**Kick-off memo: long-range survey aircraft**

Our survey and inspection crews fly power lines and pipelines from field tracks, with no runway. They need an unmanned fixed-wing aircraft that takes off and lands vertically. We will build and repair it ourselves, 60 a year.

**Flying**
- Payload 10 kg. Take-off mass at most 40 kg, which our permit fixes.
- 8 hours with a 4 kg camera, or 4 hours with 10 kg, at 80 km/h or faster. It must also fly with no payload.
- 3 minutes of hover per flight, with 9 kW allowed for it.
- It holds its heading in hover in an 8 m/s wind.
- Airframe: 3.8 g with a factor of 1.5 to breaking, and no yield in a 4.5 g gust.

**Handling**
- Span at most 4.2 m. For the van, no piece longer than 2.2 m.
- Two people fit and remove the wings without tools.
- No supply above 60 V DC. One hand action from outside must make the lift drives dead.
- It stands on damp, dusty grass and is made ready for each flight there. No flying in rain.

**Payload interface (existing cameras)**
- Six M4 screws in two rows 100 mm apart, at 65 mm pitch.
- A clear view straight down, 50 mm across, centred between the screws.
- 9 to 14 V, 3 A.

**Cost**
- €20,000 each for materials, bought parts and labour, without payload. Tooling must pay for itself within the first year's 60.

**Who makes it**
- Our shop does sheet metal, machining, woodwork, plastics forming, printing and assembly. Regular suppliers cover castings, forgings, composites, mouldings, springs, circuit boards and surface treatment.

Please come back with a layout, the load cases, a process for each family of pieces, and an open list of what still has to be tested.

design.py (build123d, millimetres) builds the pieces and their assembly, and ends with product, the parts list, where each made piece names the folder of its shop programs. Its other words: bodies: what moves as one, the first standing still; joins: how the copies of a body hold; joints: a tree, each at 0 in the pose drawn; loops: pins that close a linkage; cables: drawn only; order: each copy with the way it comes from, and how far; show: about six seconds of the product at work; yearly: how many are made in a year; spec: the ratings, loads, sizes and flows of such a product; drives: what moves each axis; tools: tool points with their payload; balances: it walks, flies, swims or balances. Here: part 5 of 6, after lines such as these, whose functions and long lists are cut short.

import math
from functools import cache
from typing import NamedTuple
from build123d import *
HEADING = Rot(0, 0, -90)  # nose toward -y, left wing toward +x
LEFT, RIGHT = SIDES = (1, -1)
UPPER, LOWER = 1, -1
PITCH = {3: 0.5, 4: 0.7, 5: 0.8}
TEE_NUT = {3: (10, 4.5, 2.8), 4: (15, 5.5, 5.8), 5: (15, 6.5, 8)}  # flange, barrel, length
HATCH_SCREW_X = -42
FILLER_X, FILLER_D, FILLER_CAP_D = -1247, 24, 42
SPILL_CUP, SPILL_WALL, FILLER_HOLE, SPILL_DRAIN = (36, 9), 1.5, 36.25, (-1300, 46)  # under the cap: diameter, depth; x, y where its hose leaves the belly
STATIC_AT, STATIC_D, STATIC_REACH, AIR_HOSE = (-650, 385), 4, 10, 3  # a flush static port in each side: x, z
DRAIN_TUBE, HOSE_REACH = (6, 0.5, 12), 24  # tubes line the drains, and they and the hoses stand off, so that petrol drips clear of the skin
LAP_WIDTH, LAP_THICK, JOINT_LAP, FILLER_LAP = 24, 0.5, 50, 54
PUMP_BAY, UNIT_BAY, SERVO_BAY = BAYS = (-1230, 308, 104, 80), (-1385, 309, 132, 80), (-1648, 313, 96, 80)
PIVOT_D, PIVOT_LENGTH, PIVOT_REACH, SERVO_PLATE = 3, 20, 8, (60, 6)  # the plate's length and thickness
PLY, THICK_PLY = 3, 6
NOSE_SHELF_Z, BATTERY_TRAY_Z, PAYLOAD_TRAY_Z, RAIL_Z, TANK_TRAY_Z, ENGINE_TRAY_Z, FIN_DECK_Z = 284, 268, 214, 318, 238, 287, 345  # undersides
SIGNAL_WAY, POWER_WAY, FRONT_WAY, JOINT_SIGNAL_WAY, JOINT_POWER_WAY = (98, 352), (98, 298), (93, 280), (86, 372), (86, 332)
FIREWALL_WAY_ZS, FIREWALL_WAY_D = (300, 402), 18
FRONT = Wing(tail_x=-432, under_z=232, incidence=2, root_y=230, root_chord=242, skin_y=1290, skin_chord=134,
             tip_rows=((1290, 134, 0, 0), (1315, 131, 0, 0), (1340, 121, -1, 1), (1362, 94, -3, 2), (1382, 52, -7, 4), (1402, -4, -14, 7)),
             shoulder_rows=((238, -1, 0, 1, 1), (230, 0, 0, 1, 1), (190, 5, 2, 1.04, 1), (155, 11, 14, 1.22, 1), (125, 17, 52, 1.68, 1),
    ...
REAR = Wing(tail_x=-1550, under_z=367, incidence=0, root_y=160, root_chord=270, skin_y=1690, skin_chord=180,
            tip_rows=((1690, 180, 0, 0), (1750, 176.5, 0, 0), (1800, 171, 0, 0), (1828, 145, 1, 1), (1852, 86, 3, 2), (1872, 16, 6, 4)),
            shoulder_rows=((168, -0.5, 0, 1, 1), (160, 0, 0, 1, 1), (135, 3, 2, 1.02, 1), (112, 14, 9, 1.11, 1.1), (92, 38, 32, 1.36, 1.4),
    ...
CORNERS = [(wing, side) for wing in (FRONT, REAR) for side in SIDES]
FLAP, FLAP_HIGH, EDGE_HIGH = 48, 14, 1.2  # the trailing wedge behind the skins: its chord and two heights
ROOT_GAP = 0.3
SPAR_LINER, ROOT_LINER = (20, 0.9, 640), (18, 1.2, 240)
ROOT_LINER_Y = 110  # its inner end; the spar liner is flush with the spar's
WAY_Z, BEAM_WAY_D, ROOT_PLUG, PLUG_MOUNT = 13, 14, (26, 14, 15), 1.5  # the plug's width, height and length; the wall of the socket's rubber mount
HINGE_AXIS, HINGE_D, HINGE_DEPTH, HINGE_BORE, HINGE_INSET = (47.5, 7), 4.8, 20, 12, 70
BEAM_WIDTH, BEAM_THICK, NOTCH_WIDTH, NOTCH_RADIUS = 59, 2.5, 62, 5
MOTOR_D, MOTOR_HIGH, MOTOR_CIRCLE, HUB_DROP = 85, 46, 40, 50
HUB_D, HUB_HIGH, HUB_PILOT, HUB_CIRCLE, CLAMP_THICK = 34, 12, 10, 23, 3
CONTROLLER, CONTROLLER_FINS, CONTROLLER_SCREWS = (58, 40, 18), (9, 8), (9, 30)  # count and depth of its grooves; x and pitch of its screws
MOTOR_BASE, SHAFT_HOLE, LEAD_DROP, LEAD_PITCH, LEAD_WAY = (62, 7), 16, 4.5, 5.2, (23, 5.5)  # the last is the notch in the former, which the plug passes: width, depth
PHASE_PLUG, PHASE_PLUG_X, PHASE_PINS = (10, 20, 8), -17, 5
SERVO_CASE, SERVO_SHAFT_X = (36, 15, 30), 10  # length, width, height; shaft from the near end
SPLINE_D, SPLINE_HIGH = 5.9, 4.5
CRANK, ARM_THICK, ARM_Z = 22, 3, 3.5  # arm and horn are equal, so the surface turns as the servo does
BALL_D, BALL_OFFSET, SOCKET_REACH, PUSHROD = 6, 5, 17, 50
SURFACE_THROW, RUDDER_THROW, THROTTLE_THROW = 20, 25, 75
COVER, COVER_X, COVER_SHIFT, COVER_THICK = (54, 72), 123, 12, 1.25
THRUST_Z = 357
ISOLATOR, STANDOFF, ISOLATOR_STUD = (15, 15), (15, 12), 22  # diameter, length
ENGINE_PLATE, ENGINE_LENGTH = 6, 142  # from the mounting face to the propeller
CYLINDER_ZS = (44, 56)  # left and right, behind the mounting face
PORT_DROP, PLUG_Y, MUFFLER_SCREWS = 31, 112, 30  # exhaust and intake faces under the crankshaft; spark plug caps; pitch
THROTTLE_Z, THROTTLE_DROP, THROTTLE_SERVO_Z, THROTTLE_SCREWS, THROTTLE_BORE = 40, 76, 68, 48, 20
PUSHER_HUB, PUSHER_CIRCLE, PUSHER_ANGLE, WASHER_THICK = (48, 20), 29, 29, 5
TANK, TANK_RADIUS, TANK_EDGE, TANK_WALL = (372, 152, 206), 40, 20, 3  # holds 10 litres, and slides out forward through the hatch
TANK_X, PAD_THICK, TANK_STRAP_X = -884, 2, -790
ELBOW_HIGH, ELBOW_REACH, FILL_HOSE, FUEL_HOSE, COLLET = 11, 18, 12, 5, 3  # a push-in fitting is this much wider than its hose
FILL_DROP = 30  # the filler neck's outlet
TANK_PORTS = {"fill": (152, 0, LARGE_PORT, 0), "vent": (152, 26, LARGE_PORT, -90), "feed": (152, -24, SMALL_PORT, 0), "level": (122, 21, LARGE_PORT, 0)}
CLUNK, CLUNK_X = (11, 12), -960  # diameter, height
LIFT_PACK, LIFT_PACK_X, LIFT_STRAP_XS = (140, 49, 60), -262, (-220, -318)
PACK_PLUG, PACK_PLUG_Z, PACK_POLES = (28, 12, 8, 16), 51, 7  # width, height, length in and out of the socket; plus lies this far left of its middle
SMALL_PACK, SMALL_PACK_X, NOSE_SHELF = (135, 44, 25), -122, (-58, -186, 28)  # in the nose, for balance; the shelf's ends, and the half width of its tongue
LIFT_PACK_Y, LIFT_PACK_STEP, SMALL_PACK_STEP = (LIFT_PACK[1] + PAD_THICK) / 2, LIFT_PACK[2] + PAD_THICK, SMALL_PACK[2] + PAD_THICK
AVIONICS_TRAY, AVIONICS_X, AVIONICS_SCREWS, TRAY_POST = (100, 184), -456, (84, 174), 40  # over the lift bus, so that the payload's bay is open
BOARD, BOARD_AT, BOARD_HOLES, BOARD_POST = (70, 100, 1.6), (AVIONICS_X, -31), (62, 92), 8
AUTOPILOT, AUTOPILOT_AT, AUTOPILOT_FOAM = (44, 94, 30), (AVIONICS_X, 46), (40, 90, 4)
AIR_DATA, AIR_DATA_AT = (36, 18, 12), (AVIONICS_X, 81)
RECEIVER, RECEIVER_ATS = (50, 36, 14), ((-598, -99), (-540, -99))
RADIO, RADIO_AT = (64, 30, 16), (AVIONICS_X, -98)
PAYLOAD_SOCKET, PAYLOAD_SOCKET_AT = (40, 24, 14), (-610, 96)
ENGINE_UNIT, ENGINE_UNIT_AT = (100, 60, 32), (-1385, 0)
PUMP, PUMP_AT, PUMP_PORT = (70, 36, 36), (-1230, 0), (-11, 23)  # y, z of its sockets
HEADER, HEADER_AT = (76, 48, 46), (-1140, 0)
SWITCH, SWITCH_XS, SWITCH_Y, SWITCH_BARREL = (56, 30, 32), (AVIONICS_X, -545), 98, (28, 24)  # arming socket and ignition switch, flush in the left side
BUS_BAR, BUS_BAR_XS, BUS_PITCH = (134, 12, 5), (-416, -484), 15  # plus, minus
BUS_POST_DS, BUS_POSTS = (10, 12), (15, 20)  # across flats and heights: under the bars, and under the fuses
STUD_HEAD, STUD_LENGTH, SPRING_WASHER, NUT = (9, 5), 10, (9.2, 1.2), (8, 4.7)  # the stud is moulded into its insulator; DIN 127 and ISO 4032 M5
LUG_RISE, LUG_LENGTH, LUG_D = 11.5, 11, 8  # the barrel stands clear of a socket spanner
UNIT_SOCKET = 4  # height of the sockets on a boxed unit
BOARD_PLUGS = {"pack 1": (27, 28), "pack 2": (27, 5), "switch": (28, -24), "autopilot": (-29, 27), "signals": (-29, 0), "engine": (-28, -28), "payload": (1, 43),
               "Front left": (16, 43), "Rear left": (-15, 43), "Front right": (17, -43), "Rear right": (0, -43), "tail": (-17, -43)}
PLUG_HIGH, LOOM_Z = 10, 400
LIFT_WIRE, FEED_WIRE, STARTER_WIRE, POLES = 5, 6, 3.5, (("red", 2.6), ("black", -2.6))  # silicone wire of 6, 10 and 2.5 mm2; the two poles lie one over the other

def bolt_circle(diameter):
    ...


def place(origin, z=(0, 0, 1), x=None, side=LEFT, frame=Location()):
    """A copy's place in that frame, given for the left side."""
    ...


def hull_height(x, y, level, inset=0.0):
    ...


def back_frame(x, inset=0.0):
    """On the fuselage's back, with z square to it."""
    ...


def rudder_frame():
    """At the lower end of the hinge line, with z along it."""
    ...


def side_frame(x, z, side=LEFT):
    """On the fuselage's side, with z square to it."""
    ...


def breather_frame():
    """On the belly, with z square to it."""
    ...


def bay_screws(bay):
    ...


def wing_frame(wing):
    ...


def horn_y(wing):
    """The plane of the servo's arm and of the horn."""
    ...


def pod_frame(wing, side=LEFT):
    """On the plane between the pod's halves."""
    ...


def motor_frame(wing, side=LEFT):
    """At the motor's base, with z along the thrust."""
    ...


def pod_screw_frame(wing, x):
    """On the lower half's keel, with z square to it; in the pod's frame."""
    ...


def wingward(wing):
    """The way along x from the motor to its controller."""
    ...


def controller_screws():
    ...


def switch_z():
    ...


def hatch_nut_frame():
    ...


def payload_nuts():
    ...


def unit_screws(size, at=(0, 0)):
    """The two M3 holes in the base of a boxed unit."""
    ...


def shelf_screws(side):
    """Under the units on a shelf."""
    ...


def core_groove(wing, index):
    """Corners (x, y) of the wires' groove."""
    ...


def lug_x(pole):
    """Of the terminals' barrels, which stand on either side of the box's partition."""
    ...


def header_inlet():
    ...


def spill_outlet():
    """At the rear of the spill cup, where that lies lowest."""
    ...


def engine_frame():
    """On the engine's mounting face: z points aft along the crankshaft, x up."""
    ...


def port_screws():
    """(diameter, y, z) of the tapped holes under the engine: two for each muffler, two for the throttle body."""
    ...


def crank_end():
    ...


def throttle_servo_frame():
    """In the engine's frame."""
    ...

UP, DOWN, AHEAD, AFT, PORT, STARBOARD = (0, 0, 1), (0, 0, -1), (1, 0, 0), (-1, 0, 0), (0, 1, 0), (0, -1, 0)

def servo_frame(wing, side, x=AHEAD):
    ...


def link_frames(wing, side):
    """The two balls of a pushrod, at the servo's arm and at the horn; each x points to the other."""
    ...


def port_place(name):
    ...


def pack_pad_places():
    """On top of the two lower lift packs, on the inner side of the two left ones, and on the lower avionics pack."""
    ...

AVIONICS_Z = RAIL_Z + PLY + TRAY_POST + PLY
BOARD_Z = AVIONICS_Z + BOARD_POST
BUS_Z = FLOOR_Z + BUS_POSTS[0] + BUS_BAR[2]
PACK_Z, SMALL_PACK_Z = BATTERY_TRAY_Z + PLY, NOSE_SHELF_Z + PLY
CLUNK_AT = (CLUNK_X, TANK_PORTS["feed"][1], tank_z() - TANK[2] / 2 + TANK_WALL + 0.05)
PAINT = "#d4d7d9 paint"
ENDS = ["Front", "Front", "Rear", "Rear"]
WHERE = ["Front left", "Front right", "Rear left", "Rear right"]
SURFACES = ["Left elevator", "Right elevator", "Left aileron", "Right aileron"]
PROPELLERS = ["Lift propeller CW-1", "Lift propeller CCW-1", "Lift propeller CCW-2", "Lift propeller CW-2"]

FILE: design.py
PADDED_PACKS = ["Lift battery-1", "Lift battery-2", "Lift battery-1", "Lift battery-3", "Avionics battery-1"]
BAY_NAMES = ["Pump bay", "Unit bay", "Tail bay"]
TAIL_STRAPS = {"Header strap": "Header tank", "Pump strap": "Fuel pump", "Unit strap": "Engine control unit"}
TANK_FITTINGS = {"Large tank grommet-1": "Fill fitting", "Large tank grommet-2": "Vent elbow", "Small tank grommet-1": "Fuel cock", "Large tank grommet-3": "Fuel level sensor"}


def numbered(name, count, first=1):
    return [f"{name}-{first + n}" for n in range(count)]


def share(name, each, k):
    """The copies that belong to corner k."""
    return numbered(name, each, k * each + 1)


def cores(k):
    return [f"{WHERE[k]} {part} core" for part in ("inner", "outer")]


def own(name, k):
    """Corner k's copy of a piece that the left and the right panel share."""
    return f"{ENDS[k]} {name}-{k % 2 + 1}"


def formers(k):
    return [own("pod former", k), f"Pod {'nose' if ENDS[k] == 'Front' else 'tail'} former-{k % 2 + 1}"]


def xyz(point):
    return [round(value, 4) for value in point]


def at(frame, *point):
    return xyz((frame * Pos(*point)).position)


def along(frame, way=UP):
    return xyz((frame * Pos(way)).position - frame.position)


def standing(vector):
    """A point or direction of the aircraft as it stands on the floor."""
    return at(HEADING, *vector)


def made(material, finish, *names):
    return {name: {"folder": name.lower().replace(" ", "_"), "material": material, "finish": finish} for name in names}


def standard(size, *names):
    return {name: {"bought": size} for name in names}


def bought(text, material, finish, grams, threads=(), **more):
    return {"bought": text, "material": material, "finish": finish, "grams": grams, "threads": list(threads), **more}


def tapped(diameter, points, start, end, male=False):
    return [{"male": male, "d": diameter, "pitch": PITCH.get(diameter, 1.5), "from": xyz((x, y, start)), "to": xyz((x, y, end))} for x, y in points]


def boxed(text, grams, screws=(), finish="black anodised aluminium", material="aluminium 6061-T6"):
    return bought(text, material, finish, grams, tapped(3, screws, 0, 6))


CENTRE = [(0, 0)]
LIFT_MOTOR = "brushless outrunner motor 85 x 46, 44.4 V, 190 rpm/V, 5.5 kW, with Hall angle encoder for parking"
ENGINE = "opposed twin two-stroke petrol engine 60 cc, 4.4 kW, with 400 W starter motor that also generates, coil-on-plug ignition, and Hall crank encoder"
SERVO = "digital servo 36 x 15 x 30, 12 V (9 to 14 V), 2 N m, 1.8 A at stall, steel gears 300:1, magnetic encoder, 25-tooth spline"
THROTTLE = "throttle body 20 bore with injector and air filter"
STUD_INSULATOR = "stand-off insulator M5 x 20 with a moulded-in M5 terminal stud"
STRAPS = dict(material="PA6", finish="black plastic", flexible=True)
STRIPS = dict(material="FR4", finish="#c9cfa8 plastic", flexible=True)
pieces = {
    **made("PC", PAINT, "Left front shell", "Right front shell", "Left tail shell", "Right tail shell", "Left hatch skin", "Right hatch skin", "Left fin skin", "Right fin skin",
           *(f"{where} {level} {part}" for where in WHERE for level in ("upper", "lower") for part in ("wing skin", "pod"))),
    **made("PC", "clear", "Hatch tongue", "Tongue pad", "Camera pane"),
    **made("resin", PAINT, "Nose cap", "Pump bay cover", "Unit bay cover", *(f"{where} wing tip" for where in WHERE)),
    **made("ASA", PAINT, "Rudder", "Tail bay cover"),  # too near the exhaust for resin
    **made("ASA", "#d4d7d9 plastic", "Fin shoe", "Tail bay frame", "Camera frame", "Left servo cover", "Right servo cover", "Front pod former", "Pod nose former", "Rear pod former", "Pod tail former"),
    **made("resin", "grey plastic", "Pump bay frame", "Unit bay frame"),
    **made("ABS V0", "black plastic", "Bus box"),
    **made("PC V0", "clear", "Bus cover", "Rear bus cover"),
    **made("plywood", "birch", "Front hatch former", "Rear hatch former", "Lower fin rib", "Upper fin rib", "Nose bulkhead", "Battery bulkhead", "Tank bulkhead",
           "Joint bulkhead", "Tail bulkhead", "Fin bulkhead", "Rear web", "Tail web", "Fin deck", "Nose shelf", "Battery tray", "Payload tray", "Tank tray", "Tank door",
           "Tail tray", "Left shelf", "Right shelf", "Avionics tray", "Left sill", "Right sill", "Keelson", "Roof longeron",
           "Front shoulder rib", "Rear shoulder rib", "Front rib A", "Rear rib A", "Cover batten"),
    **made("plywood", PAINT, "Firewall"),
    **made("spruce", "spruce", "Rear closing spar", *(f"{where} hinge spar" for where in WHERE)),
    **made("spruce", PAINT, "Front trailing edge", "Rear trailing edge", "Short trailing edge", *SURFACES),
    **made("aluminium 7075-T6", "anodised aluminium", "Front main spar", "Rear main spar", "Front drag spar", "Rear drag spar",
           "Front main sleeve", "Front sleeve doubler", "Front drag sleeve", "Rear main sleeve", "Rear drag sleeve"),
    **made("aluminium 7075-T6", "aluminium", "Fin spigot", "Fin post"),
    **made("aluminium 6061-T6", "aluminium", "Front web", "Post cheek", "Lock tongue", "Lock keeper", "Servo plate", "Rudder stock", "Bow plate",
           "Bow spacer", "Drain tube", "Horn", "Engine standoff", "Pusher washer", "Spinner"),
    **made("aluminium 6061-T6", "black anodised aluminium", "Hub plate"),
    **made("aluminium 7075-T6", PAINT, "Landing bow"),
    **made("aluminium 5052-H32", "aluminium", "Heat shield", *(f"{where} pod beam" for where in WHERE)),
    **made("foam", "black foam", "Tank pad", "Tank chock", "Door gasket", "Battery pad", "Autopilot pad"),
    **made("foam", "white foam", *(core for k in range(4) for core in cores(k))),
    **made("HDPE", "white plastic", "Fuel tank"),
    **made("copper", "copper", "Bus bar"),
    **made("mild steel S235", "red paint", "Trim weight"),
    **made("FR4", "green plastic", "Power board"),
    **made("aluminium 6061-T6", "aluminium", "Rib doubler", "Root rib doubler"),
    **made("aluminium 7075-T6", "anodised aluminium", "Rear sleeve doubler", "Rear spar liner", "Rear root liner"),
    **standard("ISO7380 M3x6", "Arm screw with thread lock", "Controller screw with thread lock", "Board screw with thread lock"),
    **standard("ISO7380 M3x6", "Bay screw with locking patch", "Pod screw with locking patch", "Bus cover screw with locking patch"),  # a nylon patch, as thread lock cracks PC
    **standard("ISO7380 M3x8", "Hatch screw with locking patch", "Door screw with locking patch", "Plate screw with locking patch"),
    **standard("ISO7380 M3x8", "Unit screw with thread lock", "Tray screw with thread lock"),
    **standard("ISO7380 M5x8", "Terminal screw with thread lock"),
    **standard("ISO4032 M5", "Terminal nut"),
    **standard("ISO7380 M5x12", "Insulator screw with thread lock"),
    **standard("ISO4762 M3x10", "Link screw with thread lock"),
    **standard("ISO4762 M3x20", "Hub screw with thread lock"),
    **standard("ISO4762 M3x25", "Trim screw with locking patch"),
    **standard("ISO4762 M4x8", "Motor screw with thread lock"),
    **standard("ISO4762 M4x12", "Throttle screw with thread lock"),
    **standard("ISO4762 M5x12", "Engine screw with thread lock"),
    **standard("ISO4762 M5x16", "Muffler screw with thread lock", "Spinner screw with thread lock"),
    **standard("ISO4762 M5x35", "Bow screw with thread lock", "Pusher screw with thread lock"),
    **standard("ISO4035 M3", "Pushrod nut"),
    **standard("TAPPING 2.2x6.5", "Cover screw", "Servo screw"),
    **standard(f"ROD M3x{PUSHROD}", "Pushrod"),
    **standard(f"ISO2338 {PIVOT_D}x{PIVOT_LENGTH}", "Rudder pivot"),
    **standard("INSERT M3x6", "Hatch insert", "Bay insert", "Pod insert", "Bus box insert"),
    **standard("FOOT 16x3", "Foot pad"),
    "Wing lock screw": bought("knurled thumb screw DIN 464 M5 x 10 with nylon locking patch", "stainless steel 304", "stainless steel", 16, tapped(5, CENTRE, 0, -10, True)),
    "Firewall nut": bought("pronged tee nut M5", "steel DC01", "zinc steel", 3, tapped(5, CENTRE, 1, -TEE_NUT[5][2])),
    "Payload nut": bought("pronged tee nut M4", "steel DC01", "zinc steel", 2, tapped(4, CENTRE, 1, -TEE_NUT[4][2])),
    **{name: bought("pronged tee nut M3", "steel DC01", "zinc steel", 1, tapped(3, CENTRE, 1, -TEE_NUT[3][2])) for name in ("Door nut", "Trim nut")},
    "Board pillar": bought("hexagon pillar M3 x 8", "brass C360", "brass", 1.3, tapped(3, CENTRE, 0, BOARD_POST)),
    "Tray pillar": bought(f"hexagon pillar M3 x {TRAY_POST}", "aluminium 6061-T6", "aluminium", 2.3, tapped(3, CENTRE, 0, TRAY_POST)),
    "Bus insulator": bought("stand-off insulator M5 x 15", "PA6-GF30", "red plastic", 2.5, tapped(5, CENTRE, 0, BUS_POSTS[0])),
    "Fuse insulator": bought(STUD_INSULATOR, "PA6-GF30", "red plastic", 2.7, tapped(5, CENTRE, 0, BUS_POSTS[1] / 2)),
    "Terminal stud": bought(STUD_INSULATOR, "bolt steel 23MnB4", "tin", 4.2, tapped(5, CENTRE, 0, STUD_LENGTH, True)),
    "Terminal spring washer": bought("spring lock washer DIN 127 for M5", "stainless spring steel 301", "stainless steel", 0.4),
    "Ring terminal": bought("tinned copper ring terminal M5, upright, sleeved, for 2.5 to 10 mm2", "copper", "tin", 3),
    "Lift fuse": bought("MIDI bolt-down fuse 125 A 58 V", "PA6-GF30 V0", "black plastic", 4),
    "Starter fuse": bought("MIDI bolt-down fuse 30 A 58 V", "PA6-GF30 V0", "orange plastic", 4),
    "Current sensor": bought("bolt-down Hall current sensor 250 A with 60 V voltage tap, 5 V", "PA6-GF30 V0", "black plastic", 8),
    "Battery plug": bought("keyed anti-spark battery plug, 2 poles, 8 mm contacts, 150 A, 300 A peak", "PA6-GF30 V0", "yellow plastic", 16),
    "Wing socket": bought("keyed blind-mating wing connector, 2 x 120 A and 6 signals", "PA6-GF30", "yellow plastic", 11),
    "Wing plug": bought("keyed blind-mating wing connector, 2 x 120 A and 6 signals, plug half", "PA6-GF30", "yellow plastic", 11),
    "Socket mount": bought("floating rubber mount for the wing connector", "rubber CR", "black rubber", 1),
    "Wire bush": bought("nylon snap bush for a 14 mm hole", "PA6", "black plastic", 0.3),
    "Bulkhead bush": bought("FKM grommet for a 20 mm hole in 3 mm, sealed round its wires", "rubber FKM", "black rubber", 1),
    "Vent hose grommet": bought("FKM grommet for a 14.5 mm hole in 1.5 mm", "rubber FKM", "black rubber", 0.5),
    "Joint bush": bought("FKM grommet for a 20 mm hole in 6 mm", "rubber FKM", "black rubber", 1.2),
    **{name: bought(f"glass-epoxy strip {width} x {LAP_THICK}", grams=grams, **STRIPS) for name, width, grams in (
        ("Hatch strip", LAP_WIDTH, 16), ("Spine strip", LAP_WIDTH, 5), ("Front keel strip", LAP_WIDTH, 12), ("Rear keel strip", LAP_WIDTH, 10),
        ("Filler strip", FILLER_LAP, 8), ("Joint strip", JOINT_LAP, 35), ("Left hatch lip", 10, 7), ("Right hatch lip", 10, 7))},
    **{name: bought("self-adhesive closed-cell neoprene sponge sealing strip", "foam", "black foam", grams) for name, grams in (("Left hatch seal", 4), ("Right hatch seal", 4), ("Nose seal", 0.1))},
    "Hatch pin": bought("headed locating pin 4 x 11 with a tapered nose", "stainless steel 303", "stainless steel", 1.3),
    "Firewall bush": bought("silicone grommet for an 18 mm hole in 9.5 mm", "silicone", "black rubber", 1),
    "Hinge fork": bought("nylon pin hinge 4.5 mm", "PA6", "white plastic", 0.5),
    "Hinge tongue": bought("nylon pin hinge 4.5 mm", "PA6", "white plastic", 0.3),
    "Servo case": bought(SERVO, "aluminium 6061-T6", "black anodised aluminium", 38),
    "Servo output": bought(SERVO, "steel C45", "steel", 4, tapped(3, CENTRE, SPLINE_HIGH, -1)),
    "Servo arm": bought("servo arm 22 mm for a 25-tooth spline", "aluminium 6061-T6", "black anodised aluminium", 2, tapped(3, [(CRANK, 0)], ARM_Z + ARM_THICK, ARM_Z)),
    "Rudder coupler": bought("servo coupler, 25-tooth spline to 5 mm shaft", "aluminium 6061-T6", "aluminium", 3),
    "Link ball": bought("ball link M3", "brass C360", "brass", 0.8),
    "Link socket": bought("ball link M3", "PA6-GF30", "black plastic", 0.6, [{"male": False, "d": 3, "pitch": PITCH[3], "from": [SOCKET_REACH, 0, 0], "to": [6.5, 0, 0]}]),
    "Lift motor stator": bought(LIFT_MOTOR, "aluminium 6061-T6", "black anodised aluminium", 440, tapped(4, bolt_circle(MOTOR_CIRCLE), 0, -7)),
    "Lift motor bell": bought(LIFT_MOTOR, "aluminium 6061-T6", "black anodised aluminium", 260, tapped(3, bolt_circle(HUB_CIRCLE), -HUB_DROP, 8 - HUB_DROP)),
    "Motor controller": boxed("brushless motor controller 12S 50 V 120 A, finned, with a keyed header for the motor", 88, controller_screws()),
    "Phase plug": bought("keyed right-angle motor plug, 3 x 120 A and 2 signals", "PA6-GF30 V0", "yellow plastic", 7),
    "Lift propeller CW": bought("carbon fibre propeller 23 x 10 inch, clockwise", "PA6-GF30", "#2c2d2f plastic", 75),
    "Lift propeller CCW": bought("carbon fibre propeller 23 x 10 inch, anticlockwise", "PA6-GF30", "#2c2d2f plastic", 75),
    "Pusher propeller": bought("beech pusher propeller 22 x 10 inch", "beech", "beech", 100),
    "Engine case": bought(ENGINE, "aluminium A356", "aluminium", 1300,
                          [{"male": False, "d": d, "pitch": PITCH[d], "from": [-PORT_DROP, y, z], "to": [10 - PORT_DROP, y, z]} for d, y, z in port_screws()]),
    "Engine crankshaft": bought(ENGINE, "alloy steel 42CrMo4", "aluminium", 560,
                                tapped(5, bolt_circle(PUSHER_CIRCLE), ENGINE_LENGTH, ENGINE_LENGTH - 12) + tapped(5, CENTRE, crank_end(), crank_end() - 12)),
    "Engine isolator": bought("silicone bobbin mount 15 x 15, M5 stud with thread lock, and M5 hole", "silicone", "black rubber", 9,
                              tapped(5, CENTRE, 0, -ISOLATOR_STUD, True) + tapped(5, CENTRE, ISOLATOR[1], ISOLATOR[1] - 7)),
    "Muffler": bought("welded muffler for a 30 cc cylinder", "aluminium 6061-T6", "aluminium", 90),
    "Throttle body": bought(THROTTLE, "aluminium 6061-T6", "dark grey paint", 120),
    "Throttle butterfly": bought(THROTTLE, "brass C360", "brass", 10),
    "Engine control unit": boxed("sealed engine control unit 12 V with ignition drivers, starter drive, 13 V generator regulator, and CAN for start, speed and temperatures", 210),
    "Fuel pump": boxed("sealed petrol pump 12 V 10 W with filter, 3 bar regulator and push-in sockets", 110, finish="aluminium"),
    "Header tank": bought("air-trap header tank 130 ml with push-in sockets", "HDPE", "white plastic", 40),
    **{name: bought("rubber-faced hook-and-loop strap 20 x 250", grams=6, **STRAPS) for name in TAIL_STRAPS},
    "Tank strap": bought("rubber-faced hook-and-loop strap 20 x 800", grams=18, **STRAPS),
    "Lift battery strap": bought("rubber-faced hook-and-loop strap 20 x 600", grams=13, **STRAPS),
    "Avionics battery strap": bought("rubber-faced hook-and-loop strap 20 x 300", grams=7, **STRAPS),
    "Large tank grommet": bought("FKM tank grommet for a 19 mm hole and a 14 mm stem", "rubber FKM", "black rubber", 3),
    "Small tank grommet": bought("FKM tank grommet for a 12 mm hole and a 7 mm stem", "rubber FKM", "black rubber", 2),
    "Fill fitting": bought("tank elbow with dip tube, 14 mm stem, push-in socket for 12 x 8 hose", "acetal (POM)", "black plastic", 22),
    "Vent elbow": bought("tank vent with fill-limit float valve and 50 mbar overflow relief valve, 14 mm stem, push-in socket for 12 x 8 hose", "acetal (POM)", "black plastic", 9),
    "Fuel cock": bought("tank elbow with shut-off cock, 7 mm stem, for 5 x 3 hose inside and out", "acetal (POM)", "black plastic", 3),
    "Fuel pickup": bought("felt clunk for 5 x 3 hose", "brass C360", "brass", 8),
    "Fuel level sensor": bought("capacitive fuel level sensor 5 V, pulse output, 14 mm stem", "aluminium 6061-T6", "aluminium", 22),
    "Filler neck": bought("dry-break fuel filler M20 x 1.5 in a drained spill cup 36, with push-in sockets", "aluminium 6061-T6", "black anodised aluminium", 22, tapped(20, CENTRE, 0, -10)),
    "Filler cap": bought("fuel cap M20 x 1.5 with FKM seal", "PA6-GF30", "black plastic", 14, tapped(20, CENTRE, 0, -11, True)),
    "Lift battery": bought("lithium polymer battery 6S 22.2 V 6 Ah 50 C, with protection board, thermistor and keyed socket", "PVC", "#27407a plastic", 850),
    "Avionics battery": bought("lithium polymer battery 3S 11.1 V 5 Ah, with protection board and thermistor", "PVC", "#27407a plastic", 340),
    "Arming socket": boxed("two-pole anti-spark arming socket 60 V 2 x 250 A, with a 250 A slow fuse in each pole", 95, unit_screws(SWITCH), "black plastic", "PA6-GF30 V0"),
    "Arming plug": bought("two-pole arming plug 2 x 250 A, the stop for the lift drives", "PA6", "red plastic", 28),
    "Ignition switch": boxed("locking toggle switch 12 V 3 A in a housing", 25, unit_screws(SWITCH), "black plastic", "PA6-GF30 V0"),
    "Payload socket": boxed("payload socket 12 V 5 A with trigger and serial data, in a housing", 16, unit_screws(PAYLOAD_SOCKET), "black plastic", "PA6-GF30 V0"),
    "Radio": boxed("16-channel control and telemetry radio 5 V 2 W with its antenna", 40, unit_screws(RADIO)),
    "Satellite antenna": bought("GNSS helix antenna 14 x 46", "ABS", "black plastic", 12),
    "Satellite receiver": boxed("RTK satellite receiver 5 V 1 W", 32, unit_screws(RECEIVER)),
    "Autopilot": boxed("VTOL autopilot 5 V 4 W with inertial sensors and barometer", 110),
    "Airspeed probe": bought("pitot tube 4 x 22 for 3 mm hose", "aluminium 6061-T6", "aluminium", 0.6),
    "Static port": bought("flush static port for 3 mm hose", "aluminium 6061-T6", "aluminium", 0.7),
    "Air data sensor": boxed("airspeed and static pressure sensor 5 V", 12, unit_screws(AIR_DATA)),
}

# ---------------------------------------------------------------- what moves
bodies = {"airframe": []}
joints, loops, drives = [], [], []


def hinge(name, frame, members, throw=None, on="airframe"):
    bodies[name] = members
    joints.append({"name": name, "type": "hinge", "on": on, "moves": name, "at": standing(frame.position), "axis": standing(along(frame)),
                   **({"range": throw} if throw else {})})


def servo_drive(name, number):
    drives.append({"joint": name, "by": [f"Servo case-{number}", f"Servo output-{number}"], "rated": 1, "peak": 2, "speed": 400})


for k, (wing, side) in enumerate(CORNERS):
    n, rotor, surface = k + 1, f"{WHERE[k].lower()} rotor", SURFACES[k].lower()
    hinge(rotor, motor_frame(wing, side), [f"Lift motor bell-{n}", PROPELLERS[k], f"Hub plate-{n}", *share("Hub screw with thread lock", 4, k)])
    drives.append({"joint": rotor, "by": [f"Lift motor stator-{n}", f"Lift motor bell-{n}"], "rated": 3.5, "peak": 6, "speed": 6400 * 6})
    (arm_ball, horn_ball), (arm_screw, horn_screw) = share("Link ball", 2, k), share("Link screw with thread lock", 2, k)
    arm_end, horn_end = link_frames(wing, side)
    hinge(surface, wing_frame(wing) * place((HINGE_AXIS[0], side * horn_y(wing), HINGE_AXIS[1]), z=PORT),
          [f"{SURFACES[k]}-1", f"Horn-{n}", horn_ball, horn_screw, *share("Hinge tongue", 3, k)], [-SURFACE_THROW, SURFACE_THROW])
    hinge(f"{surface} servo", servo_frame(wing, side), [f"Servo output-{n}", f"Servo arm-{n}", f"Arm screw with thread lock-{n}", arm_ball, arm_screw], [-SURFACE_THROW, SURFACE_THROW])
    hinge(f"{surface} pushrod", arm_end, [f"Pushrod-{n}", *share("Link socket", 2, k), *share("Pushrod nut", 2, k)], on=f"{surface} servo")
    loops.append({"between": [f"{surface} pushrod", surface], "at": standing(horn_end.position), "axis": standing(along(horn_end))})
    servo_drive(surface, n)
hinge("rudder", rudder_frame(), ["Rudder-1", "Rudder stock-1", "Rudder coupler-1", "Servo output-5"], [-RUDDER_THROW, RUDDER_THROW])
servo_drive("rudder", 5)
hinge("throttle", engine_frame() * throttle_servo_frame(), ["Throttle butterfly-1", "Servo output-6"], [0, THROTTLE_THROW])
servo_drive("throttle", 6)
hinge("pusher", engine_frame() * Rot(180, 0, 0), ["Engine crankshaft-1", "Pusher propeller-1", "Pusher washer-1", *numbered("Pusher screw with thread lock", 4), "Spinner-1", "Spinner screw with thread lock-1"])
drives.append({"joint": "pusher", "by": ["Engine case-1", "Engine crankshaft-1"], "rated": 4.5, "peak": 6, "speed": 8500 * 6})

# ---------------------------------------------------------------- what holds
joins = []


def join(how, piece, *others):
    """A name without a number stands for the only copy."""
    first, *rest = (name if name[-1].isdigit() else f"{name}-1" for name in (piece, *others))
    joins.extend([first, other, how] for other in rest)


join("glue", "Nose bulkhead", "Battery tray", "Nose shelf", *numbered("Front web", 2))
join("glue", "Battery bulkhead", "Battery tray", "Payload tray", "Left shelf", "Right shelf", *numbered("Front web", 2))
join("glue", "Tank bulkhead", "Payload tray", "Left shelf", "Right shelf")
join("glue", "Joint strip", "Joint bulkhead", "Tail bulkhead")
join("glue", "Front sleeve doubler", "Front main sleeve")
join("glue", "Rear sleeve doubler", "Rear main sleeve")

join("glue", "Tank door", "Door gasket")
join("glue", "Camera frame", "Camera pane")
join("glue", "Left front shell", *numbered("Drain tube", 2))
join("glue", "Left tail shell", "Drain tube-3")
join("glue", "Joint bulkhead", "Tank tray", "Tail bulkhead")
join("glue", "Tail bulkhead", "Tail tray", *numbered("Rear web", 2))
join("glue", "Fin bulkhead", "Tail tray", *numbered("Rear web", 2), *numbered("Tail web", 2))
join("glue", "Firewall", *numbered("Tail web", 2))
# Tee nuts are driven in and hold by their prongs; the inserts in ASA are melted in and hold by their knurl
join("press", "Firewall", *numbered("Firewall nut", 4))
join("press", "Payload tray", *numbered("Payload nut", len(payload_nuts())))
join("press", "Tank bulkhead", *numbered("Door nut", 2))
join("press", "Nose shelf", *numbered("Trim nut", 4))
join("snap", "Firewall", *numbered("Firewall bush", 2))
join("snap", "Left front shell", "Vent hose grommet")
join("snap", "Battery bulkhead", *numbered("Bulkhead bush", 2))
join("snap", "Tank bulkhead", *numbered("Bulkhead bush", 4, 3))
join("snap", "Tail bulkhead", *numbered("Joint bush", 4))
for n, hand in enumerate(("Left", "Right"), 1):
    join("glue", f"Front web-{n}", "Battery tray", "Bow plate", "Front sleeve doubler", "Front drag sleeve")
    join("glue", f"Rear web-{n}", "Tail tray", "Fin deck", "Rear sleeve doubler", "Rear drag sleeve")
    join("glue", "Fin post", f"Tail web-{n}", f"Post cheek-{n}")
    join("glue", f"Tail web-{n}", f"Post cheek-{n}")
    join("glue", f"Keelson-{n}", f"Front web-{n}", "Battery bulkhead", "Payload tray", "Tank bulkhead", "Tank tray", "Joint bulkhead", "Tail bulkhead", "Tail tray")
    join("glue", f"Roof longeron-{n}", "Joint bulkhead", "Tail bulkhead", f"Rear web-{n}", f"Tank chock-{n}")
    join("glue", f"{hand} sill", "Battery bulkhead", "Tank bulkhead")
    join("glue", f"{hand} hatch lip", f"{hand} front shell", f"{hand} hatch seal")
    join("glue", f"{hand} front shell", "Nose cap", "Nose shelf", "Nose bulkhead", "Battery bulkhead", "Tank bulkhead", f"{hand} shelf", f"{hand} sill", f"Front shoulder rib-{n}",
         f"Keelson-{n}", f"Roof longeron-{n}", "Front keel strip", "Rear keel strip", "Spine strip", "Tongue pad-2", "Joint strip", "Camera frame", f"Static port-{n}")
    join("glue", f"{hand} tail shell", "Joint strip", "Filler strip", f"Keelson-{n}", f"Roof longeron-{n}", "Fin bulkhead", "Firewall", "Fin post", "Fin shoe", "Filler neck",
         f"Rear shoulder rib-{n}", f"{hand} fin skin")
    join("glue", f"{hand} fin skin", "Lower fin rib", "Upper fin rib")
    join("glue", f"Fin spigot-{n}", "Fin deck", "Lower fin rib", "Upper fin rib")
    join("glue", "Landing bow", f"Foot pad-{n}")
    join("glue", "Tank tray", f"Tank pad-{n}")
    # The straps are pulled tight and closed by hook and loop; the lower lift packs are clamped under the upper ones
    join("tie", f"Lift battery strap-{n}", "Battery tray", *numbered("Lift battery", 2, 3))
    join("rests", f"Lift battery-{n}", "Battery tray")
for part in ("front shell", "tail shell", "fin skin"):
    join("glue", f"Left {part}", f"Right {part}")
join("glue", "Left hatch skin", "Hatch strip", "Tongue pad-1", "Front hatch former", "Rear hatch former", "Right hatch skin")
join("glue", "Right hatch skin", "Hatch strip", "Tongue pad-1", "Front hatch former", "Rear hatch former")
join("glue", "Hatch tongue", "Tongue pad-1")
join("glue", "Battery bulkhead", *numbered("Hatch pin", 2))
join("glue", "Tank bulkhead", *numbered("Hatch pin", 2, 3))
join("glue", "Nose cap", "Hatch insert", "Airspeed probe", "Nose seal")  # resin doesn't melt, so its inserts are bonded
for k, bay in enumerate(BAY_NAMES):
    join("glue", f"{bay} frame", "Left tail shell")
    join("press" if BAYS[k] is SERVO_BAY else "glue", f"{bay} frame", *share("Bay insert", 4, k))
join("glue", "Fin shoe", "Rudder pivot", "Fin post")
join("glue", "Rudder stock", "Rudder", "Rudder coupler")
# These two are pushed onto 25-tooth splines, and kept there by the rudder's pivot and the throttle's bore
join("press", "Servo output-5", "Rudder coupler")
join("press", "Servo output-6", "Throttle butterfly")
join("glue", "Satellite antenna-1", "Lower fin rib")
join("glue", "Satellite antenna-2", "Right shelf")
join("glue", "Autopilot pad", "Avionics tray", "Autopilot")
join("glue", "Bus box", "Payload tray")
join("press", "Bus box", *numbered("Bus box insert", 4))
join("snap", "Fuel tank", *TANK_FITTINGS)
for grommet, fitting in TANK_FITTINGS.items():
    join("press", grommet, fitting)
for n, pack in enumerate(PADDED_PACKS, 1):
    join("glue", pack, f"Battery pad-{n}")
join("tie", "Avionics battery strap", "Nose shelf", *numbered("Avionics battery", 2))
join("tie", "Tank strap", "Fuel tank", "Tank tray")
for band, unit in TAIL_STRAPS.items():
    join("tie", band, unit, "Tail tray")
join("rests", "Fuel pickup", "Fuel tank")
join("press", "Arming socket", "Arming plug")  # the plugs are held by their sprung contacts, and pulled by hand
for n in range(1, 5):
    join("press", f"Lift battery-{n}", f"Battery plug-{n}")
    join("press", f"Motor controller-{n}", f"Phase plug-{n}")
for k, (wing, side) in enumerate(CORNERS):
    n, where = k + 1, WHERE[k]
    spars = [f"{where} hinge spar"] + [own("closing spar", k)] * (wing is REAR)
    join("glue", own("shoulder rib", k), f"{ENDS[k]} main sleeve", f"{ENDS[k]} drag sleeve", f"Socket mount-{n}", f"Lock keeper-{n}")
    if wing is REAR:
        join("glue", f"Rib doubler-{k % 2 + 1}", own("shoulder rib", k), "Rear main sleeve", "Rear drag sleeve")
        join("glue", f"Root rib doubler-{k % 2 + 1}", own("rib A", k), own("main spar", k), own("drag spar", k), cores(k)[0])
        join("glue", own("spar liner", k), own("main spar", k), own("root liner", k))
    join("glue", f"Socket mount-{n}", f"Wing socket-{n}")
    join("glue", own("main spar", k), f"{where} pod beam", own("rib A", k), *cores(k)[:1 if wing is FRONT else 2])
    join("glue", own("drag spar", k), f"{where} pod beam", own("rib A", k), *cores(k))
    join("glue", own("rib A", k), f"Wing plug-{n}", f"Lock tongue-{n}", *cores(k)[:1] * (wing is FRONT))
    join("glue", f"{where} pod beam", *cores(k))
    join("snap", f"{where} pod beam", *share("Wire bush", 2, k))
    for level in ("upper", "lower"):
        join("glue", f"{where} {level} wing skin", own("rib A", k), *cores(k), *spars, f"{where} wing tip", f"{where} pod beam")
    join("glue", f"{where} upper wing skin", f"{where} lower wing skin", f"{where} upper pod")
    join("glue", f"{where} pod beam", formers(k)[0])
    for former, insert in zip(formers(k), share("Pod insert", 2, k)):
        join("glue", f"{where} upper pod", former)
        join("press", former, insert)
    join("glue", spars[-1], own("trailing edge", k))
    if wing is REAR:
        join("glue", spars[0], f"Short trailing edge-{n - 2}")
    join("glue", f"{where} lower wing skin", *share("Cover batten", 2, k))
    join("glue", f"{where} hinge spar", *share("Hinge fork", 3, k))
    join("glue", SURFACES[k], f"Horn-{n}", *share("Hinge tongue", 3, k))


# ---------------------------------------------------------------- order of assembly
def put(names, way=None, travel=40, **more):
    names = [name if name[-1].isdigit() or name[0] == "@" else f"{name}-1" for name in ([names] if isinstance(names, str) else names)]
    return {"put": names, **({"from": standing(way), "travel": travel} if way else {}), **more}


def built(name, steps_aside, way, travel=40, **more):
    """Put together on the bench, then fitted as one."""
    return [{"group": name, "steps": steps_aside}, put(f"@{name}", way, travel, **more)]


def servo(number):
    return [f"Servo case-{number}", f"Servo output-{number}"]


def wing_steps(k):
    wing, side = CORNERS[k]
    n, where, frame = k + 1, WHERE[k], wing_frame(wing)
    out, inboard, up, down, aft = (0, side, 0), (0, -side, 0), along(frame), along(frame, DOWN), along(frame, AFT)
    pod, motor = pod_frame(wing, side), motor_frame(wing, side)
    arm_link, horn_link = ([f"Link socket-{m}", f"Link ball-{m}"] for m in (2 * n - 1, 2 * n))
    link, nuts = link_frames(wing, side)[0], share("Pushrod nut", 2, k)
    pod_screw_ways = [along(pod * pod_screw_frame(wing, x)) for x in wing.former_xs]
    liners = [put(own("spar liner", k), inboard, SPAR_LINER[2]), put(own("root liner", k), inboard, ROOT_LINER_Y + ROOT_LINER[2])]
    doubler = put(f"Root rib doubler-{k % 2 + 1}", inboard, wing.root_y + 20)
    return built(f"{where} wing", [
        put(own("main spar", k)), *[*liners, doubler] * (wing is REAR),
        *built(f"{where} root rib", [put(own("rib A", k)), put(f"Lock tongue-{n}", out), put(f"Wing plug-{n}", inboard, 20)], inboard, wing.root_y + 20),
        put(own("drag spar", k), out, wing.root_y + 20), put(cores(k)[0], down, 60),
        *built(f"{where} beam", [put(f"{where} pod beam"), put(f"Wire bush-{2 * n - 1}", out, 10), put(f"Wire bush-{2 * n}", inboard, 10),
                                 put(f"Motor controller-{n}", along(motor), 60),
                                 put(share("Controller screw with thread lock", 2, k), along(motor, DOWN))], out, wing.drag_spar_y),
        put(cores(k)[1], down, 60),
        *built(f"{where} lower skin", [put(f"{where} lower wing skin"), put(share("Cover batten", 2, k), up)], down, 80),
        put([f"{where} hinge spar"] + [own("closing spar", k)] * (wing is REAR), aft),
        put(f"{where} upper wing skin", up, 80),
        put([own("trailing edge", k)] + [f"Short trailing edge-{n - 2}"] * (wing is REAR), aft),
        put(f"{where} wing tip", out),
        put(f"{where} upper pod", along(pod), 90),
        *(step for former, insert, way in zip(formers(k), share("Pod insert", 2, k), pod_screw_ways)
          for step in built(former[:-2] + f" {n}", [put(former), put(insert, way, 10)], along(pod, DOWN), 90)),
        *(put([fork, tongue], aft) for fork, tongue in zip(share("Hinge fork", 3, k), share("Hinge tongue", 3, k))),
        *built(SURFACES[k], [put(SURFACES[k]), put(f"Horn-{n}", down)], aft),
        *built(f"{where} servo", [put(f"{SURFACES[k].split()[0]} servo cover-{k // 2 + 1}"),
                                  *built(f"{where} servo with arm", [put(servo(n)), put(f"Servo arm-{n}", inboard, 10), put(f"Arm screw with thread lock-{n}", inboard, 10)], up),
                                  put(share("Servo screw", 2, k), inboard, 10)], down),
        put(share("Cover screw", 4, k), down, 12),
        *built(f"{where} pushrod", [put(f"Pushrod-{n}"), put(nuts[0], along(link, AFT), 15), put(nuts[1], along(link, AHEAD), 15),
                                    put(arm_link, along(link, AFT), 15), put(horn_link, along(link, AHEAD), 15)], inboard, 20),
        put(share("Link screw with thread lock", 2, k), inboard, 15),
        put([f"Lift motor stator-{n}", f"Lift motor bell-{n}", f"Phase plug-{n}"], along(motor, DOWN), 60), put(share("Motor screw with thread lock", 4, k), along(motor), 70),
        put(f"{where} lower pod", path=[standing(6 * Vector(along(pod, DOWN))), standing(90 * Vector(along(motor, DOWN)))]),
        *(put(name, way, 10) for name, way in zip(share("Pod screw with locking patch", 2, k), pod_screw_ways)),
    ], out, wing.root_y + 20) + [put(f"Wing lock screw-{n}", down, 25)]


def rotor_steps(k):
    down = along(motor_frame(*CORNERS[k]), DOWN)
    return [put(PROPELLERS[k], down, 25), put(f"Hub plate-{k + 1}", down, 10), put(share("Hub screw with thread lock", 4, k), down, 25)]


def pack_steps(name):
    pads = [put(f"Battery pad-{n}", along(frame), 10) for n, (pack, frame) in enumerate(zip(PADDED_PACKS, pack_pad_places()), 1) if pack == name]
    return built(f"padded {name.lower().replace('-', ' ')}", [put(name), *pads], UP, 200) if pads else [put(name, UP, 200)]


def round_bay(name, k):
    return [put(copy, along(frame), 10) for copy, frame in zip(share(name, 4, k), bay_screws(BAYS[k]))]


def shoulder_steps(k):
    n, (wing, side) = k + 1, CORNERS[k]
    out, inboard = (0, side, 0), (0, -side, 0)
    doubler = [put(f"Rib doubler-{k % 2 + 1}", inboard)] * (wing is REAR)
    return built(f"{WHERE[k]} shoulder", [put(own("shoulder rib", k)), *doubler, put(f"Lock keeper-{n}", inboard),
                                          put(f"Socket mount-{n}", out, 10), put(f"Wing socket-{n}", out, 20)], out)


def under_shelf(side):
    """The screws of its units, and of its two pillars."""
    n, count = SIDES.index(side) + 1, len(shelf_screws(side))
    pillars = [put([f"Tray pillar-{n}", f"Tray pillar-{n + 2}"], UP), put([f"Tray screw with thread lock-{m}" for m in (n, n + 2)], DOWN)]
    return [put(share("Unit screw with thread lock", count, n - 1), DOWN), *pillars]


RUDDER_UP, RUDDER_DOWN, FILLER_UP = along(rudder_frame()), along(rudder_frame(), DOWN), along(back_frame(FILLER_X))
# The tank comes out forward over the lift bus and the battery tray, and then up through the hatch
TANK_PATH = [(190, 0, 0), (0, 0, 18), (100, 0, 0), (0, 0, 17), (120, 0, 0), (0, 0, 260)]
order = [
    put("Firewall"), put(numbered("Firewall nut", 4), AHEAD), put("Heat shield", AFT), put(numbered("Firewall bush", 2), AFT),
    *built("tail box", [put("Fin post"), put("Tail web-1", PORT), put("Post cheek-1", PORT), put("Tail web-2", STARBOARD), put("Post cheek-2", STARBOARD),
                        *built("rudder servo", [put("Servo plate"), put(servo(5), RUDDER_UP), put(share("Servo screw", 2, 4), RUDDER_UP)], UP, 160),
                        put(numbered("Plate screw with locking patch", 2), PORT)], AHEAD),
    put("Fin bulkhead", AHEAD),
    *built("rear wing box", [put("Tail tray"), put(list(TAIL_STRAPS.values()), UP), put(list(TAIL_STRAPS), in_place="tied"), put("Rear web-1", UP),
                             put("Fin deck", STARBOARD), put("Rear web-2", STARBOARD)], AHEAD),
    put("Tail bulkhead", AHEAD), put("Joint bulkhead", AHEAD), put(numbered("Joint bush", 4), AHEAD),
    put(numbered("Keelson", 2), DOWN, 80), put(numbered("Roof longeron", 2), UP, 80), put("Joint strip", in_place="wound"),
    put("Tank tray", AHEAD, 10), put(numbered("Tank pad", 2), UP),
    *built("payload bay", [
        put("Payload tray"), put(numbered("Payload nut", len(payload_nuts())), DOWN),
        put([*numbered("Bus insulator", 4), *numbered("Fuse insulator", 7), *numbered("Terminal stud", 7)], UP), put(numbered("Insulator screw with thread lock", 11), DOWN),
        put(numbered("Bus bar", 2), UP), put(numbered("Insulator screw with thread lock", 4, 12), UP),
        put([*numbered("Lift fuse", 4), "Starter fuse", *numbered("Current sensor", 2)], UP), put(numbered("Ring terminal", 14), UP),
        put(numbered("Terminal spring washer", 21), UP), put([*numbered("Terminal screw with thread lock", 14), *numbered("Terminal nut", 7)], UP),
        *built("bus box", [put("Bus box"), put(numbered("Bus box insert", 4), UP)], UP), put(["Bus cover", "Rear bus cover"], UP), put(numbered("Bus cover screw with locking patch", 4), UP),
        *built("tank bulkhead", [put("Tank bulkhead"), put([*numbered("Door nut", 2), *numbered("Hatch pin", 2, 3)], AFT), put(numbered("Bulkhead bush", 4, 3), AHEAD)], AFT),
        *built("left shelf", [put("Left shelf"), put(["Arming socket", "Ignition switch", "Payload socket"], UP), *under_shelf(LEFT)], AHEAD),
        *built("right shelf", [put("Right shelf"), put(["Radio", *numbered("Satellite receiver", 2), "Satellite antenna-2"], UP), *under_shelf(RIGHT)], AHEAD),
        *built("battery bulkhead", [put("Battery bulkhead"), put(numbered("Hatch pin", 2), AFT)], AHEAD), put(numbered("Bulkhead bush", 2), AHEAD)], UP, 60),
    *built("front wing box", [put("Bow plate"), put("Front web-1", PORT), put("Front web-2", STARBOARD), put("Battery tray", UP)], AHEAD, 60),
    put("Nose bulkhead", AHEAD), *built("nose shelf", [put("Nose shelf"), put(numbered("Trim nut", 4), DOWN)], AHEAD),
    put("Left sill", PORT), put("Right sill", STARBOARD),
    put(["Front keel strip", "Rear keel strip"], DOWN), put("Tank chock-1", PORT), put("Tank chock-2", STARBOARD),
    put("Front sleeve doubler", PORT, FRONT.doubler[1]), put("Rear sleeve doubler", PORT, REAR.doubler[1]),
    put(["Front main sleeve", "Front drag sleeve", "Rear main sleeve", "Rear drag sleeve"], PORT, 2 * FRONT.root_y),
    put("Rudder coupler", RUDDER_DOWN), put("Rudder stock", RUDDER_DOWN), put("Rudder", RUDDER_DOWN, 60),
    *built("left front", [put("Left front shell"), put("Static port-1", along(side_frame(*STATIC_AT), DOWN), 10), put(["Spine strip", "Tongue pad-2"], DOWN),
                          put("Left hatch lip", STARBOARD), put("Left hatch seal", STARBOARD)], PORT, 300),
    *built("left tail", [put("Left tail shell"), put("Filler strip", DOWN, 20),
                         *(step for k, bay in enumerate(BAY_NAMES) for step in built(bay, [put(f"{bay} frame"), *round_bay("Bay insert", k)], STARBOARD, 120))], PORT, 240),
    *built("fin shoe", [put("Fin shoe"), put("Rudder pivot", RUDDER_UP)], RUDDER_DOWN, 60),
    *built("nose", [put("Nose cap"), put("Hatch insert", along(hatch_nut_frame())), put("Airspeed probe", AFT, 70), put("Nose seal", AFT)], STARBOARD, 80),
    *built("right front", [put("Right front shell"), put("Static port-2", along(side_frame(*STATIC_AT, RIGHT), DOWN), 10),
                           put("Right hatch lip", PORT), put("Right hatch seal", PORT)], STARBOARD, 300),
    put("Right tail shell", STARBOARD, 240), put("Filler neck", FILLER_UP), put(numbered("Drain tube", 2), DOWN), put("Drain tube-3", PORT),
    put("Vent hose grommet", along(breather_frame()), 10),
    put("Camera frame", UP, 340), put("Camera pane", UP, 340),
    *(step for k in range(4) for step in shoulder_steps(k)),
    *built("upper fin", [put("Lower fin rib"), put(numbered("Fin spigot", 2), DOWN, 80), put("Satellite antenna-1", UP), put("Upper fin rib", UP),
                         put("Left fin skin", PORT), put("Right fin skin", STARBOARD)], UP, 140),
    put("Filler cap", FILLER_UP),
    *(step for k, bay in enumerate(BAY_NAMES) for step in (put(f"{bay} cover", PORT), *round_bay("Bay screw with locking patch", k))),
    put(numbered("Bow spacer", 4), DOWN), put("Landing bow", DOWN), put(numbered("Bow screw with thread lock", 4), DOWN), put(numbered("Foot pad", 2), DOWN),
    put(numbered("Engine standoff", 4), AFT), put(numbered("Engine isolator", 4), AFT),
    *built("engine", [put(["Engine case", "Engine crankshaft"]), put(numbered("Muffler", 2), DOWN), put(numbered("Muffler screw with thread lock", 4), DOWN, 80),
                      put(["Throttle body", "Throttle butterfly"], DOWN), put(numbered("Throttle screw with thread lock", 2), DOWN, 130),
                      put(servo(6), AFT), put(share("Servo screw", 2, 5), AFT)], AFT),
    put(numbered("Engine screw with thread lock", 4), AFT, 120),
    *(step for k in range(4) for step in wing_steps(k)),
    *built("tank", [put("Fuel tank"), put("Fuel pickup", path=[standing((TANK_X + TANK_PORTS["feed"][0] - CLUNK_X, 0, 0)), standing((0, 0, TANK[2] + 10))]),
                    *(put(name, UP, TANK[2] + 10) for pair in TANK_FITTINGS.items() for name in pair)], None, path=[standing(move) for move in TANK_PATH]),
    put("Tank strap", in_place="tied"),
    *built("tank door", [put("Tank door"), put("Door gasket", AFT, 10)], None, path=[standing((30, 0, 0)), [0, 0, 300]]), put(numbered("Door screw with locking patch", 2), AHEAD, 15),
    *built("avionics", [put("Avionics tray"), put(numbered("Board pillar", 4), UP), put(numbered("Board screw with thread lock", 4), DOWN), put("Power board", UP),
                        put(numbered("Board screw with thread lock", 4, 5), UP), put("Air data sensor", UP), put(numbered("Unit screw with thread lock", 2, 13), DOWN),
                        put("Autopilot pad", UP), put("Autopilot", UP)], UP, 200),
    put(numbered("Tray screw with thread lock", 4, 5), UP, 200),
    *(put(f"Trim weight-{n}", path=[standing((0, -side * 22, 0)), [0, 0, 200]]) for n, side in enumerate(SIDES, 1)), put(numbered("Trim screw with locking patch", 4), UP, 120),
    *(step for name in numbered("Lift battery", 4) + numbered("Avionics battery", 2) for step in pack_steps(name)),
    put([*numbered("Lift battery strap", 2), "Avionics battery strap"], in_place="tied"), put(numbered("Battery plug", 4), AFT, 12),
    *built("hatch", [put("Left hatch skin"), put("Hatch strip", DOWN, 160), put(["Tongue pad-1", "Front hatch former", "Rear hatch former"], DOWN, 160), put("Hatch tongue", DOWN, 160),
                     put("Right hatch skin", STARBOARD, 130)], None, path=[standing((40, 0, 2)), [0, 0, 200]]),
    put("Hatch screw with locking patch", along(back_frame(HATCH_SCREW_X))),
    *(step for k in range(4) for step in rotor_steps(k)),
    put("Pusher propeller", AFT, 80), put("Pusher washer", AFT, 60), put(numbered("Pusher screw with thread lock", 4), AFT, 60), put("Spinner", AFT, 60), put("Spinner screw with thread lock", AFT, 60),
    put("Arming plug", PORT),
]


def cable(diameter, finish, *corners):
    """Straight runs between the corners, joined by bends of more than three diameters' radius."""
    corners = [Vector(tuple(corner)) for corner in corners]
    ways = [(b - a).normalized() for a, b in zip(corners, corners[1:])]
    through = [(corners[0], ways[0])]
    for corner, before, after in zip(corners[1:], ways, ways[1:]):
        reach = max(3.3 * diameter * math.tan(math.radians(before.get_angle(after)) / 2), 3)
        through += [(corner - before * reach, before), (corner + after * reach, after)]
    through.append((corners[-1], ways[-1]))
    return {"d": diameter, "finish": f"{finish} rubber", "through": [["airframe", standing(point), standing(way)] for point, way in through]}


def rise(point, z):
    """From a socket straight up to that height."""
    return [point, (*point[:2], z)]


def board_plug(name, z=LOOM_Z):
    x, y = BOARD_PLUGS[name]
    return rise((BOARD_AT[0] + x, BOARD_AT[1] + y, BOARD_Z + BOARD[2] + PLUG_HIGH), z)


def to_autopilot(index, z):
    """Down into one of the sockets in its row, counted from the rear."""
    return rise((AUTOPILOT_AT[0] + 7.5 * (index - 5), AUTOPILOT_AT[1], AVIONICS_Z + AUTOPILOT_FOAM[2] + AUTOPILOT[2] + UNIT_SOCKET), z)[::-1]


def on_shelf(size, where, z, dx=0, dy=0):
    """Up from a unit's socket."""
    return rise((where[0] + dx, where[1] + dy, RAIL_Z + PLY + size[2] + UNIT_SOCKET), z)


def lug(pole, y, z):
    """Up from a terminal's barrel, between the bus box's bridge and a cover."""
    return rise((lug_x(pole), y, BUS_Z + LUG_LENGTH + 1 - pole), z)


def past_tank(side, signal, dy, dz):
    """Through the bushes of the tank bulkhead and of the joint."""
    near, far = (SIGNAL_WAY, JOINT_SIGNAL_WAY) if signal else (POWER_WAY, JOINT_POWER_WAY)
    return [(x, side * (y + dy), z + dz) for x, (y, z) in ((-676, near), (-712, near), (-1000, (far[0] + 6, far[1] - 4)), (-1072, far), (-1106, far))]


def trunk_cables(k):
    """From the fuses, the negative bar and the power board to a wing's socket."""
    wing, side = CORNERS[k]
    x, y, z = at(wing_frame(wing), wing.way_x, side * (wing.root_y - ROOT_PLUG[2]), WAY_Z)
    runs = []
    for pole, (colour, dz) in enumerate(POLES):
        way_y, way_z = FRONT_WAY if wing is FRONT else POWER_WAY
        route = [*lug(pole, side * (3 if wing is FRONT else 2) * BUS_PITCH, way_z + dz), (lug_x(pole), side * way_y, way_z + dz)]
        if wing is FRONT:
            route += [(x, side * way_y, way_z + dz), (x, side * 130, z + dz)]
        else:
            route += [*past_tank(side, False, 0, dz), (-1170, side * 54, 360 + dz), (-1400, side * 54, 360 + dz), (x, side * 54, z + dz)]
        runs.append(cable(LIFT_WIRE, colour, *route, (x, y, z + dz)))
    start = board_plug(WHERE[k])
    if wing is FRONT:
        x -= 8
        route = [(-385, *start[1][1:]), (-380, side * 68, 372), (-380, side * 68, 292), (x, side * 72, 292), (x, side * 78, z + 6), (x, side * 130, z)]
    else:
        x += 8
        route = [(-524, start[1][1] - 8 * (side == RIGHT), LOOM_Z), (-540, side * 84, 392), (-640, side * 94, 358), *past_tank(side, True, -3, 3),
                 (-1170, side * 66, 372), (-1340, side * 66, 358), (-1404, side * 66, 358), (x, side * 66, z)]
    return runs + [cable(4, "grey", *start, *route, (x, y, z))]


def wing_cables(wing, side):
    """From a wing's plug to its servo and its motor controller, and on to the motor."""
    x, z, start, motor = wing.way_x, WAY_Z, wing.root_y + ROOT_GAP + ROOT_PLUG[2], motor_frame(wing, side)
    toward_wing, middle = wingward(wing), wing.controller_x - wing.motor[0]
    far, plug = middle + toward_wing * CONTROLLER[0] / 2, middle - toward_wing * (PHASE_PLUG_X + PHASE_PLUG[0] / 2)

    def in_panel(*points):
        return [at(wing_frame(wing), px, side * py, pz) for px, py, pz in points]

    bend = core_groove(wing, 1)[1:] if wing is FRONT else [(x, wing.servo_y - 32), (COVER_X + 10, wing.servo_y - 14)]
    runs = [cable(3, "grey", *in_panel(*((*corner, z - 4) for corner in [(x, start), *bend, (COVER_X + 10, wing.servo_y)])))]
    for diameter, colour, dx, dz, lane in ((LIFT_WIRE, "red", 2.6, 0, 3), (LIFT_WIRE, "black", -2.6, 0, -3), (2.5, "grey", 0, 4, -9)):
        if wing is FRONT:
            lane = -lane
            route = in_panel((x + dx, start, z + dz), (x + dx, wing.pod_y + lane, z + dz), (x + 30, wing.pod_y + lane, z))
        else:
            route = in_panel((x + dx, start, z + dz), (x + dx, wing.pod_y - 25, z + dz), (x + dx, wing.pod_y + lane + 3, 22.5), (FLAP, wing.pod_y + lane + 3, 22.5))
        runs.append(cable(diameter, colour, *route, *(at(motor, far + toward_wing * lead, side * lane, BEAM_THICK + 8) for lead in (16, 0))))
    leads = [(y, toward_wing * math.sqrt((MOTOR_BASE[0] / 2) ** 2 - y ** 2)) for y in (-LEAD_PITCH, 0, LEAD_PITCH)]
    return runs + [cable(LIFT_WIRE, "black", at(motor, plug, y, -LEAD_DROP), at(motor, base, y, -LEAD_DROP)) for y, base in leads]


def battery_cables(side):
    """Each side's lower pack has its plus on the upper pack's minus. The upper plus goes through a pole of the arming socket and a current sensor to the positive bar,
    and the lower minus straight to the negative one. One avionics pack goes to the board."""
    end, low = LIFT_PACK_X - LIFT_PACK[0] / 2 - PACK_PLUG[3], PACK_Z + PACK_PLUG_Z
    high, (plus, minus), y = low + LIFT_PACK_STEP, (side * LIFT_PACK_Y + way * PACK_POLES for way in (1, -1)), side * BUS_PITCH
    inlet, wall, pole_z = SWITCH_XS[0] + 20, SWITCH_Y - SWITCH[1] / 2, switch_z() - 7 * side
    small_z, plug = SMALL_PACK_Z + SMALL_PACK[2] / 2 + SMALL_PACK_STEP * (side == RIGHT), board_plug("pack 1" if side == LEFT else "pack 2", LOOM_Z + 12)
    return [cable(FEED_WIRE, "red", (end, plus, low), (end - 21, plus, low), (end - 21, minus, high), (end, minus, high)),
            cable(FEED_WIRE, "red", (end, plus, high), (end - 22, plus, high), (-398, plus, pole_z), (inlet, plus, pole_z), (inlet, wall, pole_z)),
            cable(FEED_WIRE, "red", (lug_x(0), wall, pole_z), *lug(0, y, pole_z)[::-1]),
            cable(FEED_WIRE, "black", (end, minus, low), (end - 24, minus, low), (-420, y / 2, 316), (lug_x(1), y / 2, 316), *lug(1, y, 275)[::-1]),
            cable(4, "black", (-175, side * SMALL_PACK[1] / 2, small_z), (-175, side * 57, small_z), (-335, side * 57, small_z), (-380, side * 57, LOOM_Z + 12), *plug[::-1])]


def from_engine_unit(y, z):
    """Aft under the fin deck and through the fin bulkhead."""
    end = ENGINE_UNIT_AT[0] - ENGINE_UNIT[0] / 2
    return [(end, y, z - 22), (end - 14, y, z - 22), (end - 50, y, z), (-1600, y, z)]


def to_engine_unit(y, z, high):
    """Over the header tank and the pump."""
    return [(-1135, math.copysign(60, y), high), (-1135, y, high), (-1280, y, high), (-1312, y, z), (ENGINE_UNIT_AT[0] + ENGINE_UNIT[0] / 2, y, z)]


def starter_cables():
    """From the starter's fuse and the negative bar to the engine's control unit."""
    return [cable(STARTER_WIRE, colour, *lug(pole, 0, 273 + dz), (-506, 0, 273 + dz), (-506, POWER_WAY[0] + 5, 281 + dz), *past_tank(LEFT, False, 5, dz),
                  (-1135, JOINT_POWER_WAY[0] + 5, 330 + dz), (-1135, 31, 330 + dz), (-1280, 31, 330 + dz), (-1312, 22, 308 + dz), (ENGINE_UNIT_AT[0] + ENGINE_UNIT[0] / 2, 22, 308 + dz))
            for pole, (colour, dz) in enumerate(POLES)]


def engine_cables():
    engine, (low, high) = engine_frame(), FIREWALL_WAY_ZS
    front, (pump_y, pump_z) = ENGINE_UNIT_AT[0] + ENGINE_UNIT[0] / 2, (PUMP_PORT[0], ENGINE_TRAY_Z + PLY + PUMP_PORT[1])
    ignition = [cable(4, "grey", *from_engine_unit(side * 7, 337), (-1690, side * 4, high - 2), (-1764, side * 4, high - 2),
                      at(engine, high - 2 - THRUST_Z, side * PLUG_Y, z), at(engine, 8, side * PLUG_Y, z)) for side, z in zip(SIDES, CYLINDER_ZS)]
    generator = cable(4, "black", *from_engine_unit(0, 337), (-1680, 0, high + 4), at(engine, high + 4 - THRUST_Z, 0, 102), at(engine, 32, 0, 102))
    throttle = cable(3, "black", *from_engine_unit(6, 326), (-1662, 6, 326), (-1692, 4.5, low), (-1724, 4.5, low),
                     at(engine, -84, 22, 10), at(engine, -84, 22, 88), at(engine, -84, SERVO_CASE[1] / 2, 88))
    fuel = cable(FUEL_HOSE, "yellow", (PUMP_AT[0] - PUMP[0] / 2, pump_y, pump_z), (-1278, pump_y, pump_z), (-1316, -34.7, 298), (-1450, -34.7, 298), (-1560, -4, 305), (-1596, -4, 305),
                 (-1612, -12.7, 305), (-1680, -12.7, 305), (-1698, -3, low), (-1730, -3, low), at(engine, -54, 0, 4), at(engine, -54, 0, THROTTLE_Z - 26))
    start = board_plug("engine")
    supply = cable(4, "red", *start, (-516, *start[1][1:]), (-548, -76, 380), (-640, -94, 351), *past_tank(RIGHT, True, -3, -3), (-1135, -80, 366), *to_engine_unit(-22, 314, 366)[1:])
    data = cable(3, "grey", *to_autopilot(8, 424)[::-1], (AUTOPILOT_AT[0] + 22.5, 84, 424), (-530, 84, 424), (-660, 100, 357), *past_tank(LEFT, True, 3, 3),
                 (-1135, 86, 380), *to_engine_unit(14, 314, 380)[1:])
    return [*ignition, generator, throttle, fuel, supply, data, cable(3, "black", (front, 5, pump_z), (PUMP_AT[0] - PUMP[0] / 2 + 6, 5, pump_z))]


def tank_hoses():
    fill, vent, feed = (at(port_place(name), -ELBOW_REACH, 0, ELBOW_HIGH) for name in ("fill", "vent", "feed"))
    neck, tray = back_frame(FILLER_X), ENGINE_TRAY_Z + PLY
    spill = at(neck, *spill_outlet())
    inlet, line = at(Pos(*HEADER_AT, tray), *header_inlet()), (PUMP_PORT[0], tray + PUMP_PORT[1])
    stem, clunk_z = at(port_place("feed"), 0, 0, -TANK_WALL - 6.2), CLUNK_AT[2] + CLUNK[1] / 2
    return [cable(FILL_HOSE, "yellow", fill, (-1066, 0, 458), (-1170, 0, 394), at(neck, 0, 0, -FILL_DROP - 45), at(neck, 0, 0, -FILL_DROP)),
            cable(FILL_HOSE, "yellow", vent, *((vent[0], TANK[1] / 2 + 8, z) for z in (vent[2], 256)), *(at(breather_frame(), 0, 0, way * HOSE_REACH) for way in (-1, 1))),
            cable(FUEL_HOSE, "yellow", spill, (*spill[:2], 391), (spill[0], SPILL_DRAIN[1], 391), (*SPILL_DRAIN, 350), (*SPILL_DRAIN, hull_height(*SPILL_DRAIN, LOWER) - HOSE_REACH)),
            cable(FUEL_HOSE, "yellow", (CLUNK_X + CLUNK[0] / 2, CLUNK_AT[1], clunk_z), (*stem[:2], clunk_z), stem),
            cable(FUEL_HOSE, "yellow", feed, (-1060, -16, 456), (*inlet[:2], 436), inlet),
            cable(FUEL_HOSE, "yellow", (HEADER_AT[0] - HEADER[0] / 2 - 4, *line), (PUMP_AT[0] + PUMP[0] / 2, *line))]
